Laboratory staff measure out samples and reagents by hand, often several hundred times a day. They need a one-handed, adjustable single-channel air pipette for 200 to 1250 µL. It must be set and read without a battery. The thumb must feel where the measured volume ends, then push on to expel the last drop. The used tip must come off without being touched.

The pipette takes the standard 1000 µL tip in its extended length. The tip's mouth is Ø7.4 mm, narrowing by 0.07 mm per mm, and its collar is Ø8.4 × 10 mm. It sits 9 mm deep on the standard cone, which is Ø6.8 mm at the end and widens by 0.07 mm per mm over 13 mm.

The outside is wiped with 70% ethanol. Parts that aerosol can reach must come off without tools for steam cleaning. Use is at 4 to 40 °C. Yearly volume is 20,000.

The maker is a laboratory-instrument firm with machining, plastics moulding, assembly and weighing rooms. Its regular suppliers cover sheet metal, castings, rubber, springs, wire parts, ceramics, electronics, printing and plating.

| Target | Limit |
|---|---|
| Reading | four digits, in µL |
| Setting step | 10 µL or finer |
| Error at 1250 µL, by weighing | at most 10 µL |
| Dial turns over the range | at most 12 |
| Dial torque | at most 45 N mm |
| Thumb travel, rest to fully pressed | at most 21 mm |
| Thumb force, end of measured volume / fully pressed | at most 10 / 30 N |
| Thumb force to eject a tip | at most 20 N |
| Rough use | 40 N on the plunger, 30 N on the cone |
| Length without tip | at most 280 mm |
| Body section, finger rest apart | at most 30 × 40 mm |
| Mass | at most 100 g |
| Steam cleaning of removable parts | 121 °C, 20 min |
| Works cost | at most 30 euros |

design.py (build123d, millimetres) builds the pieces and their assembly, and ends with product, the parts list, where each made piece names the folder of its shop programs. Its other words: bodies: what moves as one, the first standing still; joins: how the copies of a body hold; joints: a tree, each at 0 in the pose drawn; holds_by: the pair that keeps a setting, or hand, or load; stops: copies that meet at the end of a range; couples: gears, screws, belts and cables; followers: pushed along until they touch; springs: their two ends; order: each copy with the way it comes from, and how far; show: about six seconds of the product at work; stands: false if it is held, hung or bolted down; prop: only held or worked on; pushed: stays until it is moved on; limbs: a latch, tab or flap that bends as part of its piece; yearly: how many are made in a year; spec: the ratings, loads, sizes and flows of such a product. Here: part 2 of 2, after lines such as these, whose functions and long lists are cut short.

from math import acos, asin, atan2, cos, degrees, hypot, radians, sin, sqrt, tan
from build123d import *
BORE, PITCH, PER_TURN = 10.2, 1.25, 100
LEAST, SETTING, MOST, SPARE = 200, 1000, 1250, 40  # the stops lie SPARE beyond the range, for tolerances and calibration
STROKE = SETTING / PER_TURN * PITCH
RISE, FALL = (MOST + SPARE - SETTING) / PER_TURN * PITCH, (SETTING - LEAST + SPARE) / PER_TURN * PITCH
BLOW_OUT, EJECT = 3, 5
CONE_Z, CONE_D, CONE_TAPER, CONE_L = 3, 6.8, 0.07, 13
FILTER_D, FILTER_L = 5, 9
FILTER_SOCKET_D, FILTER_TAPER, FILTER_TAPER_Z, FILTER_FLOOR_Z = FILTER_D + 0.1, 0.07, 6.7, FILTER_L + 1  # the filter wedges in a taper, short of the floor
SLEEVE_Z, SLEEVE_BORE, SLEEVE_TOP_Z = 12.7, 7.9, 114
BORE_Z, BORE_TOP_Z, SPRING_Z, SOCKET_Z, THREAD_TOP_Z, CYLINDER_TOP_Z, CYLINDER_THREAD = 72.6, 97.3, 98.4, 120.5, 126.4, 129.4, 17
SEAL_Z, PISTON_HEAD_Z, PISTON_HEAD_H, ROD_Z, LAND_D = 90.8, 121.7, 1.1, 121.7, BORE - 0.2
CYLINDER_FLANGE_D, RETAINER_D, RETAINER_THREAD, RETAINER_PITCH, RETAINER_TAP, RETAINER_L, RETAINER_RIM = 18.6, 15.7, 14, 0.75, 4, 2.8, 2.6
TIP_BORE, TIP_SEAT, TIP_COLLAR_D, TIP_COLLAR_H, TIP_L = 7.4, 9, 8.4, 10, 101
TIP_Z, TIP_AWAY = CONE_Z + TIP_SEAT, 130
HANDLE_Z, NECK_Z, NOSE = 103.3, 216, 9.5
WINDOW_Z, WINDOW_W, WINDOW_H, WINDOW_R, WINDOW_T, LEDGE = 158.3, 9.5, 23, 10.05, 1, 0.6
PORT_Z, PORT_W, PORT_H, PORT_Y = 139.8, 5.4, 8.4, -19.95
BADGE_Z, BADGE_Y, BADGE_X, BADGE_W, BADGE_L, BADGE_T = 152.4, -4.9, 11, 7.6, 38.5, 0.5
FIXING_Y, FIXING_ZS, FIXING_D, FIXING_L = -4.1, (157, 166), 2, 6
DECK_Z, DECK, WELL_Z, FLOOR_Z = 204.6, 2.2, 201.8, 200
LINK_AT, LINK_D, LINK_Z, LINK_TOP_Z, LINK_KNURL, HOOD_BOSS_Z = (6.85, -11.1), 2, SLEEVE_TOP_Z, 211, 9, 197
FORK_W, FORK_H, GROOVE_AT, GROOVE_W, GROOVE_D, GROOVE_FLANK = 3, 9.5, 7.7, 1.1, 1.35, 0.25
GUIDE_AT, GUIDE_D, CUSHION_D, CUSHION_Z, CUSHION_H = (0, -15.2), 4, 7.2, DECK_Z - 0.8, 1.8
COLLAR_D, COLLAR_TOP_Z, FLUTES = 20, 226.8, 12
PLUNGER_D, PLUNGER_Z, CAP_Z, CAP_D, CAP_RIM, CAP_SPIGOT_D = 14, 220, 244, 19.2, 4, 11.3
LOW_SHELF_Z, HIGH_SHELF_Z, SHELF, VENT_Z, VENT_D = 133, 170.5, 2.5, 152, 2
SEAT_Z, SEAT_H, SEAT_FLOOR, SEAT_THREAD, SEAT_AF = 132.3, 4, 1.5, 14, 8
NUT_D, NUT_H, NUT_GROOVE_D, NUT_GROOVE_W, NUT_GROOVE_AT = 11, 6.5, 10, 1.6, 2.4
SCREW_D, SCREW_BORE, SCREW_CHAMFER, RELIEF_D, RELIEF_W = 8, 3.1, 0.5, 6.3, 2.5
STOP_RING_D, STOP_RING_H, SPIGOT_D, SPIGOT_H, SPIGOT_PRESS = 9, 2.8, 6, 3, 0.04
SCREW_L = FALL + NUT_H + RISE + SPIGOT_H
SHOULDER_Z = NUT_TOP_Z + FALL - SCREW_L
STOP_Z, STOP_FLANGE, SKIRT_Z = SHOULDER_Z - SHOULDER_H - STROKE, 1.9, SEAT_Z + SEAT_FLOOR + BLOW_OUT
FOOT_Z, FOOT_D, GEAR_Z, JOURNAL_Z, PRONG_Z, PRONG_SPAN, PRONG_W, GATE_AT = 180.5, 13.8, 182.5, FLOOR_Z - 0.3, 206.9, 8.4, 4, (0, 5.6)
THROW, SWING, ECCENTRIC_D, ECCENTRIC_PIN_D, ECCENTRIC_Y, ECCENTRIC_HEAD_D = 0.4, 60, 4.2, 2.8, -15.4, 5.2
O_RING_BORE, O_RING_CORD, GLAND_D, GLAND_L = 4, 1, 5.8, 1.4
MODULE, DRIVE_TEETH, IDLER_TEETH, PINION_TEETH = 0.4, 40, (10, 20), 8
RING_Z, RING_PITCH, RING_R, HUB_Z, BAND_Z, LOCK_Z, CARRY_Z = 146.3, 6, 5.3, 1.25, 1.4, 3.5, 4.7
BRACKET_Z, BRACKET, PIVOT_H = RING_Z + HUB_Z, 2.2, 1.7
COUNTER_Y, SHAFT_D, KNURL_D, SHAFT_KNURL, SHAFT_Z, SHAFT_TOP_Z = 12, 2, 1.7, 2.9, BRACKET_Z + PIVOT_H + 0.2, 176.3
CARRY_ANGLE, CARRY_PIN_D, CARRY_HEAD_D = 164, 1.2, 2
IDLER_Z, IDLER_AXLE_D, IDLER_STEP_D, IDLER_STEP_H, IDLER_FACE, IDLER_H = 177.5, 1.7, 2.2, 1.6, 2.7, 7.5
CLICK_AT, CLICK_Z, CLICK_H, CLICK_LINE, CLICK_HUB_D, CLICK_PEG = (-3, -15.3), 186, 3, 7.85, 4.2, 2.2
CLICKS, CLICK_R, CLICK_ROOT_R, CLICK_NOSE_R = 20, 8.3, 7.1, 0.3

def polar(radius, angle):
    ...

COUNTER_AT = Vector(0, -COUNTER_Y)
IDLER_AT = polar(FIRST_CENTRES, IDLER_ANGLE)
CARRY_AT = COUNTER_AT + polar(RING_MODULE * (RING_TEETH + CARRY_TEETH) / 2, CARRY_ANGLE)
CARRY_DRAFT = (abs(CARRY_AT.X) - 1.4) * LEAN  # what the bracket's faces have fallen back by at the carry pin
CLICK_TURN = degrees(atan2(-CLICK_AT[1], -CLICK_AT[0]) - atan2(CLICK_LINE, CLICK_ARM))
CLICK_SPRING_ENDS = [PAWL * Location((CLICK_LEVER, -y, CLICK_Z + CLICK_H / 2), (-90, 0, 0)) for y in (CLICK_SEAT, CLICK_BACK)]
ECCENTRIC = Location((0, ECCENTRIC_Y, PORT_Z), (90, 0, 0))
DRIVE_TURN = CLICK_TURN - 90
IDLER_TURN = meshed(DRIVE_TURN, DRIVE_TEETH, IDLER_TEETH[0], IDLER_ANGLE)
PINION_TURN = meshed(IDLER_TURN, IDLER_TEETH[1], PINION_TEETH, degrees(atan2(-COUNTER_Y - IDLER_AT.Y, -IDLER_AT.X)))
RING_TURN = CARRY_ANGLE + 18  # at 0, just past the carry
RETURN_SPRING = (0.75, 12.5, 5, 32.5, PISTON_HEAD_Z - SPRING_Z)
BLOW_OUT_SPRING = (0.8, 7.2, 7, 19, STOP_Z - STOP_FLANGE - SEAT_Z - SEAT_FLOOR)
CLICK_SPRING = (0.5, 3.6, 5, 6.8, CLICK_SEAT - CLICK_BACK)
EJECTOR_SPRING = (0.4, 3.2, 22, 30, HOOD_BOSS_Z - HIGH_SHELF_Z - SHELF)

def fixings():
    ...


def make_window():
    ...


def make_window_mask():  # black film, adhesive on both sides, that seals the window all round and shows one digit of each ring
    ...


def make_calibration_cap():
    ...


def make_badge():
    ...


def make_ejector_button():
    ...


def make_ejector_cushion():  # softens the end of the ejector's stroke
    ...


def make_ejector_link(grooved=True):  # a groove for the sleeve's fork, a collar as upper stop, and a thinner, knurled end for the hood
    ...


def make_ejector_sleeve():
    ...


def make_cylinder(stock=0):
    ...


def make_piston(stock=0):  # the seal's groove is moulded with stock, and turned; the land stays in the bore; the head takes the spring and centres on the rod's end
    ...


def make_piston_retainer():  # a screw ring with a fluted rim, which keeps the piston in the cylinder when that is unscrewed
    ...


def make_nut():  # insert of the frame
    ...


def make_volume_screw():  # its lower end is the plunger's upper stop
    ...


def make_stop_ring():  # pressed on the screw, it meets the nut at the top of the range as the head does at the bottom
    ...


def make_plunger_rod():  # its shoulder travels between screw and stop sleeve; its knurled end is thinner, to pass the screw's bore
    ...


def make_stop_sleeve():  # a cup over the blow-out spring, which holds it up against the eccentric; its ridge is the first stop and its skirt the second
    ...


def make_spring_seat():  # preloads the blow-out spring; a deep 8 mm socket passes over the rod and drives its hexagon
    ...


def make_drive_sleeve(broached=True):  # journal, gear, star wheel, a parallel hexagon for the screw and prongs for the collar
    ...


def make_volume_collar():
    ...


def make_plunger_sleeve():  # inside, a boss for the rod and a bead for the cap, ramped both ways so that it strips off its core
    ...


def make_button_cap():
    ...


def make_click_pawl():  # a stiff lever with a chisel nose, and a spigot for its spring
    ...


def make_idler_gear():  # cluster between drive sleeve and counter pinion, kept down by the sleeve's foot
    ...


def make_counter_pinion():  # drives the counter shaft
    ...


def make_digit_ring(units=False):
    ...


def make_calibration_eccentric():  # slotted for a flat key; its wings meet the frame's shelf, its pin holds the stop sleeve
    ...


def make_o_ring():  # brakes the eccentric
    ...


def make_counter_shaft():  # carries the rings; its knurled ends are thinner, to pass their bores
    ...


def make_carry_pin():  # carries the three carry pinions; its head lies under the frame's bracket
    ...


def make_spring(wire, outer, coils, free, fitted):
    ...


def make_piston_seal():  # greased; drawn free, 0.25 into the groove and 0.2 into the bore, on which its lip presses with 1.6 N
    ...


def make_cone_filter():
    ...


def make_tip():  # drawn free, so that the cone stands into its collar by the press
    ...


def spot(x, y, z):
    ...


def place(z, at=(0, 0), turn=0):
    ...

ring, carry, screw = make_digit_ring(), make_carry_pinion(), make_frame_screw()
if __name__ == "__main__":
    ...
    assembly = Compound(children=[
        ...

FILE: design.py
        place(HIGH_SHELF_Z) * make_nut(),  # Nut-1
        *[place(0) * at * screw for at in fixings()],  # Frame screw
        place(WINDOW_Z, (0, -NOSE)) * make_window_mask(),  # Window mask-1
        place(WINDOW_Z, (0, -NOSE)) * make_window(),  # Window-1
        Location(spot(0, PORT_Y, PORT_Z), (90, 0, 0)) * make_calibration_cap(),  # Calibration cap-1
        Location(Plane(spot(BADGE_X, BADGE_Y, BADGE_Z), x_dir=(0, 1, 0), z_dir=(1, 0, 0))) * make_badge(),  # Badge-1
        place(0) * make_cylinder(),  # Cylinder-1
        place(0) * make_cone_filter(),  # Cone filter-1
        place(SEAL_Z) * make_piston(),  # Piston-1
        place(SEAL_Z) * make_piston_seal(),  # Piston seal-1
        place(SPRING_Z) * make_spring(*RETURN_SPRING),  # Return spring-1
        place(CYLINDER_TOP_Z) * make_piston_retainer(),  # Piston retainer-1
        place(SEAT_Z) * make_spring_seat(),  # Spring seat-1
        place(SEAT_Z + SEAT_FLOOR) * make_spring(*BLOW_OUT_SPRING),  # Blow-out spring-1
        place(STOP_Z) * make_stop_sleeve(),  # Stop sleeve-1
        place(0) * ECCENTRIC * make_calibration_eccentric(),  # Calibration eccentric-1
        place(0) * ECCENTRIC * Pos(0, 0, -GLAND_L / 2) * make_o_ring(),  # O-ring-1
        place(ROD_Z) * make_plunger_rod(),  # Plunger rod-1
        place(PLUNGER_Z) * make_plunger_sleeve(),  # Plunger sleeve-1
        place(CAP_Z) * make_button_cap(),  # Button cap-1
        place(SHOULDER_Z, turn=DRIVE_TURN) * make_volume_screw(),  # Volume screw-1
        place(SHOULDER_Z + SPIGOT_H - STOP_RING_H) * make_stop_ring(),  # Stop ring-1
        place(FOOT_Z, turn=DRIVE_TURN) * make_drive_sleeve(),  # Drive sleeve-1
        place(WELL_Z + 0.2, turn=DRIVE_TURN) * make_volume_collar(),  # Volume collar-1
        place(CLICK_Z, CLICK_AT, CLICK_TURN) * make_click_pawl(),  # Click pawl-1
        place(0) * CLICK_SPRING_ENDS[0] * make_spring(*CLICK_SPRING),  # Click spring-1
        place(IDLER_Z, IDLER_AT, IDLER_TURN) * make_idler_gear(),  # Idler gear-1
        place(HIGH_SHELF_Z + SHELF, COUNTER_AT, PINION_TURN) * make_counter_pinion(),  # Counter pinion-1
        place(SHAFT_Z, COUNTER_AT) * make_counter_shaft(),  # Counter shaft-1
        place(RING_Z, COUNTER_AT, RING_TURN) * make_digit_ring(units=True),  # Units ring-1
        *[place(RING_Z + k * RING_PITCH, COUNTER_AT, RING_TURN + 36 * (SETTING // 10**k % 10)) * ring for k in (1, 2, 3)],  # Digit ring
        place(BRACKET_Z - BRACKET + CARRY_DRAFT, CARRY_AT) * make_carry_pin(),  # Carry pin-1
        *[place(BRACKET_Z - CARRY_DRAFT + k * RING_PITCH, CARRY_AT, CARRY_ANGLE + 180) * carry for k in range(3)],  # Carry pinion
        place(0) * make_ejector_button(),  # Ejector button-1
        place(CUSHION_Z, GUIDE_AT) * make_ejector_cushion(),  # Ejector cushion-1
        place(LINK_Z, LINK_AT) * make_ejector_link(),  # Ejector link-1
        place(HIGH_SHELF_Z + SHELF, LINK_AT) * make_spring(*EJECTOR_SPRING),  # Ejector spring-1
        place(0) * make_ejector_sleeve(),  # Ejector sleeve-1
        place(TIP_Z) * make_tip(),  # Tip-1
    ])


def made(name, material, finish, **more):
    return {name: {"folder": name.lower().replace(" ", "_").replace("-", "_"), "material": material, "finish": finish, **more}}


def thread(male, d, pitch, z0, z1):
    return {"male": male, "d": d, "pitch": pitch, "from": [0, 0, z0], "to": [0, 0, z1]}


def joint(name, kind, moves, on="handle", at=(0, 0), way=1, **more):
    return {"name": name, "type": kind, "on": on, "moves": moves, "at": spot(*tuple(at)[:2], GEAR_Z), "axis": [0, 0, way], **more}


def prong(name, side):
    x, y = LINK_AT
    box = [[x - FORK_W, y + 2 * side - 2, LINK_Z + 0.5], [x + FORK_W, y + 2 * side + 2, LINK_Z + FORK_H + 1]]
    return {"name": name, "of": "Ejector sleeve-1", "box": box, "at": spot(x, y + 2 * side, LINK_Z + 0.5), "axis": [-side, 0, 0], "range": [0, 2.6]}


def put(copy, way, travel):
    return {"put": [copy], "from": way, "travel": travel}


def act(name, moved, start, end, grip, at, by, curve, source="worked"):
    return {"act": name, "joint": moved, "from": start, "to": end, "grip": grip, "at": spot(*at), "hold": "Handle-1", "by": by, "curve": curve, "source": source}


CAP_TOP, SEAL, FILTER, TIP = [0, 0, CAP_Z + 6.1], ["Piston seal-1", "Cylinder-1"], ["Cone filter-1", "Cylinder-1"], ["Tip-1", "Cylinder-1"]
CLICK, FORK, BRAKE = ["Click pawl-1", "Drive sleeve-1"], ["Ejector sleeve-1", "Ejector link-1"], ["O-ring-1", "Calibration eccentric-1"]
PRONGS = [("front prong", -1), ("back prong", 1)]
UP, DOWN, FRONT, SIDE = [0, 0, 1], [0, 0, -1], [0, -1, 0], [1, 0, 0]
TURNS = [360 * (volume - SETTING) / PER_TURN for volume in (LEAST - SPARE, MOST + SPARE)]
POM, STEEL, WHITE, BLACK = "acetal (POM)", "stainless steel 304", "#eef0f8 plastic", "black plastic"
product = {
    "name": "Adjustable single-channel pipette, 200-1250 uL",
    "yearly": 20000,
    "stands": False,
    "pieces": {
        **made("Handle", "PC-ABS", "#d0d3de plastic"),
        **made("Frame", "PBT-GF30", BLACK, threads=[thread(False, CYLINDER_THREAD, 1, SOCKET_Z, THREAD_TOP_Z), thread(False, SEAT_THREAD, 1, SEAT_Z, SEAT_Z + SEAT_H)]),
        **made("Nut", "brass C360", "brass", threads=[thread(False, SCREW_D, PITCH, 0, NUT_H)]),
        **made("Window", "PC", "clear"),
        **made("Window mask", "PET", BLACK),
        **made("Calibration cap", "HDPE", "#aab4c8 plastic"),
        **made("Badge", "PC", BLACK),
        **made("Cylinder", "PVDF", BLACK, threads=[thread(True, CYLINDER_THREAD, 1, SOCKET_Z, THREAD_TOP_Z - 0.6), thread(False, RETAINER_THREAD, RETAINER_PITCH, CYLINDER_TOP_Z - RETAINER_TAP, CYLINDER_TOP_Z)]),
        **made("Piston", "PVDF", WHITE),
        **made("Piston seal", "rubber FKM", "black rubber"),
        **made("Piston retainer", "PP", WHITE, threads=[thread(True, RETAINER_THREAD, RETAINER_PITCH, -RETAINER_L, 0)]),
        **made("Return spring", STEEL, "stainless steel"),
        **made("Spring seat", POM, WHITE, threads=[thread(True, SEAT_THREAD, 1, 0, SEAT_H - 0.4)]),
        **made("Blow-out spring", STEEL, "stainless steel"),
        **made("Stop sleeve", POM, WHITE),
        **made("Plunger rod", STEEL, "stainless steel"),
        **made("Plunger sleeve", "PP", WHITE),
        **made("Button cap", "PP", "#3fb0e6 plastic"),
        **made("Volume screw", "stainless steel 303", "stainless steel", threads=[thread(True, SCREW_D, PITCH, 0, SCREW_L - RELIEF_W)]),
        **made("Stop ring", "stainless steel 303", "stainless steel"),
        **made("Drive sleeve", POM, WHITE),
        **made("Volume collar", POM, WHITE),
        **made("Click pawl", "PA6", WHITE),
        **made("Click spring", STEEL, "stainless steel"),
        **made("Idler gear", "PA6", WHITE),
        **made("Counter pinion", POM, WHITE),
        **made("Counter shaft", STEEL, "stainless steel"),
        **made("Calibration eccentric", "PA6-GF30", WHITE),
        **made("Units ring", POM, BLACK),
        **made("Digit ring", POM, BLACK),
        **made("Carry pin", STEEL, "stainless steel"),
        **made("Carry pinion", "PA6", BLACK),
        **made("Ejector button", POM, "#363c54 plastic"),
        **made("Ejector cushion", "TPE", "black rubber"),
        **made("Ejector link", STEEL, "stainless steel"),
        **made("Ejector spring", STEEL, "stainless steel"),
        **made("Ejector sleeve", "PP", WHITE),
        "Frame screw": {"bought": "countersunk thread-forming screw for plastics 2 x 6", "material": STEEL, "finish": "stainless steel", "threads": [thread(True, FIXING_D, -0.9, -1, -FIXING_L)]},
        "O-ring": {"bought": f"ORING {O_RING_BORE}x{O_RING_CORD}"},
        "Cone filter": {"bought": "porous PE cone filter 5 x 9", "finish": "#d5d9e2 plastic", "material": "HDPE", "grams": 0.1},
        "Tip": {"bought": "pipette tip 1000, extended to 1250 uL", "finish": "clear", "material": "PP medical", "grams": 0.7, "prop": True},
    },
    "bodies": {
        "handle": ["Handle-1"],
        "collar": ["Volume collar-1", "Drive sleeve-1"],
        "screw": ["Volume screw-1", "Stop ring-1"],
        "pawl": ["Click pawl-1"],
        "eccentric": ["Calibration eccentric-1"],
        "plunger": ["Plunger rod-1", "Plunger sleeve-1", "Button cap-1"],
        "piston": ["Piston-1", "Piston seal-1"],
        "stop": ["Stop sleeve-1"],
        "ejector": ["Ejector button-1", "Ejector link-1"],
        "sleeve": ["Ejector sleeve-1"],
        "filter": ["Cone filter-1"],
        "tip": ["Tip-1"],
        "idler": ["Idler gear-1"],
        "counter": ["Counter shaft-1", "Counter pinion-1", "Units ring-1"],
        **{f"carry {k}": [f"Carry pinion-{k}"] for k in (1, 2, 3)},
        **{f"ring {k}": [f"Digit ring-{k}"] for k in (1, 2, 3)},
    },
    "joins": [  # rod, link, shaft, carry pin and nut hold by knurls as well, which are drawn plain
        ["Nut-1", "Frame-1", "overmould"], ["Calibration cap-1", "Handle-1", "snap"], ["Badge-1", "Handle-1", "glue"],
        ["Window mask-1", "Handle-1", "glue"], ["Window-1", "Window mask-1", "glue"], ["Stop ring-1", "Volume screw-1", "press"],
        ["Carry pin-1", "Frame-1", "press"], ["Ejector cushion-1", "Handle-1", "press"], ["Volume collar-1", "Drive sleeve-1", "snap"],
        ["Plunger sleeve-1", "Plunger rod-1", "press"], ["Button cap-1", "Plunger sleeve-1", "snap"], ["Ejector button-1", "Ejector link-1", "press"],
        ["Counter pinion-1", "Counter shaft-1", "press"], ["Units ring-1", "Counter shaft-1", "press"],
    ],
    "joints": [
        joint("volume", "hinge", "collar", range=TURNS, holds_by=CLICK),
        joint("click", "hinge", "pawl", at=CLICK_AT, range=[-5, 0]),
        joint("screw", "screw", "screw", pitch=PITCH, range=TURNS),
        joint("plunger", "slide", "plunger", on="screw", way=-1, range=[0, STROKE + BLOW_OUT], holds_by=["Piston-1", "Plunger rod-1"]),
        joint("piston", "slide", "piston", way=-1, range=[-RISE, STROKE + BLOW_OUT]),
        joint("blow-out", "slide", "stop", way=-1, range=[-THROW, BLOW_OUT]),
        joint("eject", "slide", "ejector", at=LINK_AT, way=-1, range=[0, EJECT]),
        joint("sleeve", "slide", "sleeve", on="ejector", at=LINK_AT, way=-1, range=[0, SLEEVE_TOP_Z + FORK_H], comes_out=True, holds_by=FORK),
        joint("filter", "slide", "filter", way=-1, range=[FILTER_L - FILTER_FLOOR_Z, FILTER_L - CONE_Z], comes_out=True, holds_by=FILTER, after={"tip": TIP_AWAY}),
        joint("tip", "slide", "tip", way=-1, range=[0, TIP_AWAY], loose=True, holds_by=TIP),
        joint("idler", "hinge", "idler", at=IDLER_AT),
        joint("counter", "hinge", "counter", at=COUNTER_AT),
        {"name": "calibrate", "type": "hinge", "on": "handle", "moves": "eccentric", "at": spot(0, ECCENTRIC_Y, PORT_Z), "axis": FRONT, "range": [-SWING, SWING], "holds_by": BRAKE},
        *[joint(f"carry {k}", "hinge", f"carry {k}", at=CARRY_AT) for k in (1, 2, 3)],
        *[joint(f"ring {k}", "hinge", f"ring {k}", at=COUNTER_AT) for k in (1, 2, 3)],
    ],
    "couples": [
        {"follows": "screw", "drive": "volume", "ratio": 1, "between": ["Volume screw-1", "Drive sleeve-1"]},
        {"follows": "idler", "drive": "volume", "ratio": -DRIVE_TEETH / IDLER_TEETH[0], "between": ["Idler gear-1", "Drive sleeve-1"]},
        {"follows": "counter", "drive": "idler", "ratio": -IDLER_TEETH[1] / PINION_TEETH, "between": ["Counter pinion-1", "Idler gear-1"]},
    ],
    "followers": [
        {"joint": "piston", "between": ["Piston-1", "Plunger rod-1"], "toward": -1},
        {"joint": "blow-out", "between": ["Stop sleeve-1", "Plunger rod-1", "Calibration eccentric-1"], "toward": -1},
        {"joint": "click", "between": CLICK, "toward": 1},
        {"joint": "tip", "between": ["Tip-1", "Ejector sleeve-1"], "pushed": True},
        *[{"joint": name, "between": [name, "Ejector link-1"], "toward": -1} for name, side in PRONGS],
        *[follower for k, below in enumerate(["Units ring-1", "Digit ring-1", "Digit ring-2"], 1) for follower in (
            {"joint": f"carry {k}", "between": [f"Carry pinion-{k}", below], "pushed": True},
            {"joint": f"ring {k}", "between": [f"Digit ring-{k}", f"Carry pinion-{k}"], "pushed": True})],
    ],
    "stops": [
        {"joint": "screw", "at": TURNS[0], "between": ["Volume screw-1", "Nut-1"]},
        {"joint": "screw", "at": TURNS[1], "between": ["Stop ring-1", "Nut-1"]},
        *[{"joint": "calibrate", "at": end, "between": ["Calibration eccentric-1", "Frame-1"]} for end in (-SWING, SWING)],
        {"joint": "sleeve", "at": 0, "between": FORK},
        {"joint": "plunger", "at": 0, "between": ["Plunger rod-1", "Volume screw-1"]},
        {"joint": "blow-out", "at": BLOW_OUT, "between": ["Stop sleeve-1", "Spring seat-1"]},
        {"joint": "filter", "at": FILTER_L - FILTER_FLOOR_Z, "between": FILTER},
        {"joint": "eject", "at": 0, "between": ["Ejector link-1", "Frame-1"]},
        {"joint": "eject", "at": EJECT, "between": ["Ejector button-1", "Ejector cushion-1"]},
    ],
    "limbs": [prong(name, side) for name, side in PRONGS],
    "springs": [
        {"copy": "Return spring-1", "from": ["handle", spot(0, 0, SPRING_Z)], "to": ["piston", spot(0, 0, PISTON_HEAD_Z)]},
        {"copy": "Blow-out spring-1", "from": ["handle", spot(0, 0, SEAT_Z + SEAT_FLOOR)], "to": ["stop", spot(0, 0, STOP_Z - STOP_FLANGE)]},
        {"copy": "Click spring-1", "from": ["handle", spot(*CLICK_SPRING_ENDS[0].position)], "to": ["pawl", spot(*CLICK_SPRING_ENDS[1].position)]},
        {"copy": "Ejector spring-1", "from": ["handle", spot(*LINK_AT, HIGH_SHELF_Z + SHELF)], "to": ["ejector", spot(*LINK_AT, HOOD_BOSS_Z)]},
    ],
    "order": [
        {"put": ["Frame-1"]}, put("Nut-1", UP, 15),  # the nut stands in the frame's mould
        put("Volume screw-1", UP, 25), put("Stop ring-1", DOWN, 55), put("Plunger rod-1", DOWN, 125), put("Stop sleeve-1", DOWN, 40),
        put("O-ring-1", FRONT, 10), put("Calibration eccentric-1", FRONT, 20), put("Blow-out spring-1", DOWN, 40), put("Spring seat-1", DOWN, 25),
        {"put": ["Units ring-1"], "path": [[0, 0, 3], [0, -20, 0]]}, *[put(f"Digit ring-{k}", FRONT, 20) for k in (1, 2, 3)], put("Counter shaft-1", UP, 60),
        *[put(f"Carry pinion-{k}", list(polar(1, CARRY_ANGLE)), 10) for k in (1, 2, 3)], put("Carry pin-1", DOWN, 55),
        put("Counter pinion-1", UP, 20), put("Idler gear-1", UP, 20), put("Drive sleeve-1", UP, 60),
        {"group": "click", "steps": [{"put": ["Click pawl-1"]}, put("Click spring-1", list(polar(1, DRIVE_TURN)), 10)]}, put("@click", UP, 60),
        put("Ejector link-1", DOWN, 110), put("Ejector spring-1", UP, 40),
        {"group": "shell", "steps": [{"put": ["Handle-1"]}, put("Ejector cushion-1", UP, 20)]},
        put("@shell", UP, 140), put("Frame screw-1", SIDE, 12), put("Frame screw-2", SIDE, 12), put("Window mask-1", FRONT, 10), put("Window-1", FRONT, 10),
        put("Ejector button-1", UP, 50), put("Volume collar-1", UP, 45), put("Plunger sleeve-1", UP, 25), put("Button cap-1", UP, 10),
        {"group": "piston", "steps": [{"put": ["Piston-1"]}, put("Piston seal-1", DOWN, 10), put("Return spring-1", DOWN, 40)]},
        {"group": "lower part", "steps": [{"put": ["Cylinder-1"]}, put("@piston", UP, 50), put("Piston retainer-1", UP, 10)]},
        put("@lower part", DOWN, 40), put("Ejector sleeve-1", DOWN, 125), put("Cone filter-1", DOWN, 12), put("Calibration cap-1", FRONT, 10), put("Badge-1", SIDE, 10), put("Tip-1", DOWN, TIP_AWAY),
    ],
    "show": [
        {"move": {"volume": -4.2}, "seconds": 2, "steady": True}, {"move": {"volume": -18}, "seconds": 0.3},
        {"move": {"plunger": STROKE}, "seconds": 0.7}, {"move": {"plunger": 0}, "seconds": 0.8}, {"move": {"plunger": STROKE}, "seconds": 0.7},
        {"move": {"plunger": STROKE + BLOW_OUT - 0.1}, "seconds": 0.4}, {"move": {"plunger": 0}, "seconds": 0.6}, {"move": {"eject": EJECT}, "seconds": 1.2, "steady": True}, {"move": {"eject": 0, "tip": 2 * TIP_Z}, "seconds": 0.4},
    ],
    "spec": {
        "size": [None, None, 250], "grams": 90,
        "mates": [["Cylinder-1", "tip cone 1000"]],
        "wetted": ["Cylinder-1", "Cone filter-1", "Piston-1", "Piston seal-1"], "meets": ["water", "ethanol"], "range_c": [4, 40],  # in use; cylinder, piston and sleeve are also autoclaved, without the filter
        "flows": [{"of": "air", "bar": 0.05, "in": spot(0, 0, SEAL_Z - 4), "out": spot(0, 0, FILTER_FLOOR_Z + 1), "bore": 3}],  # the air goes on through the filter's pores
        "work": [{"drive": "plunger", "by": "finger", "out": "piston", "travel": STROKE + BLOW_OUT, "newtons": 0.5}],
        "loads": [{"joint": "plunger", "newtons": 40}, {"joint": "eject", "newtons": 20}, {"on": "Cylinder-1", "newtons": 30, "way": UP, "at": spot(0, 0, CONE_Z + 5)}],
        "acts": [
            {"act": "lift", "mate": "bench", "grip": "Handle-1", "at": spot(0, -5, 180), "by": [], "curve": [[0, 0.9], [50, 0.9]], "source": "worked"},
            act("volume dial", "volume", 0, -360 / CLICKS, "Volume collar-1", [COLLAR_D / 2, 0, 222], [CLICK, "Click spring-1", "Return spring-1"], [[0, 25], [-6, 36], [-9, 9], [-12, -8], [-18, -3]]),
            act("tip on", "tip", TIP_Z, 0, "Tip-1", [TIP_COLLAR_D / 2, 0, TIP_Z - TIP_COLLAR_H / 2], [TIP], [[TIP_Z, 0], [0.45, 0], [0, 24]]),
            act("plunger first stop", "plunger", 0, STROKE, "Button cap-1", CAP_TOP, ["Return spring-1", SEAL], [[0, 3.7], [STROKE, 8]]),
            act("plunger release", "plunger", STROKE, 0, "Button cap-1", CAP_TOP, ["Return spring-1", SEAL], [[STROKE, -6.8], [0, -2.5]]),
            act("plunger blow-out", "plunger", STROKE, STROKE + BLOW_OUT, "Button cap-1", CAP_TOP, ["Return spring-1", "Blow-out spring-1", SEAL], [[STROKE, 8], [STROKE + 0.1, 17.6], [STROKE + BLOW_OUT, 24.3]]),
            act("tip eject", "eject", 0, EJECT, "Ejector button-1", [0, -17, 214.2], ["Ejector spring-1", TIP], [[0, 2.8], [0.7, 3.1], [0.75, 18], [1.15, 3.3], [EJECT, 5.1]]),
            act("filter change", "filter", 0, FILTER_L - CONE_Z, "Cone filter-1", [FILTER_D / 2, 0, 1], [FILTER], [[0, 3.1], [0.3, 0.8], [0.6, 0], [FILTER_L - CONE_Z, 0]]),
            act("pull the ejector sleeve off", "sleeve", 0, FORK_H, "Ejector sleeve-1", [8.7, 0, 88], [FORK], [[0, 0], [0.3, 18], [0.6, 2], [GROOVE_AT, 2], [FORK_H, 0]]),
        ],
    },
}
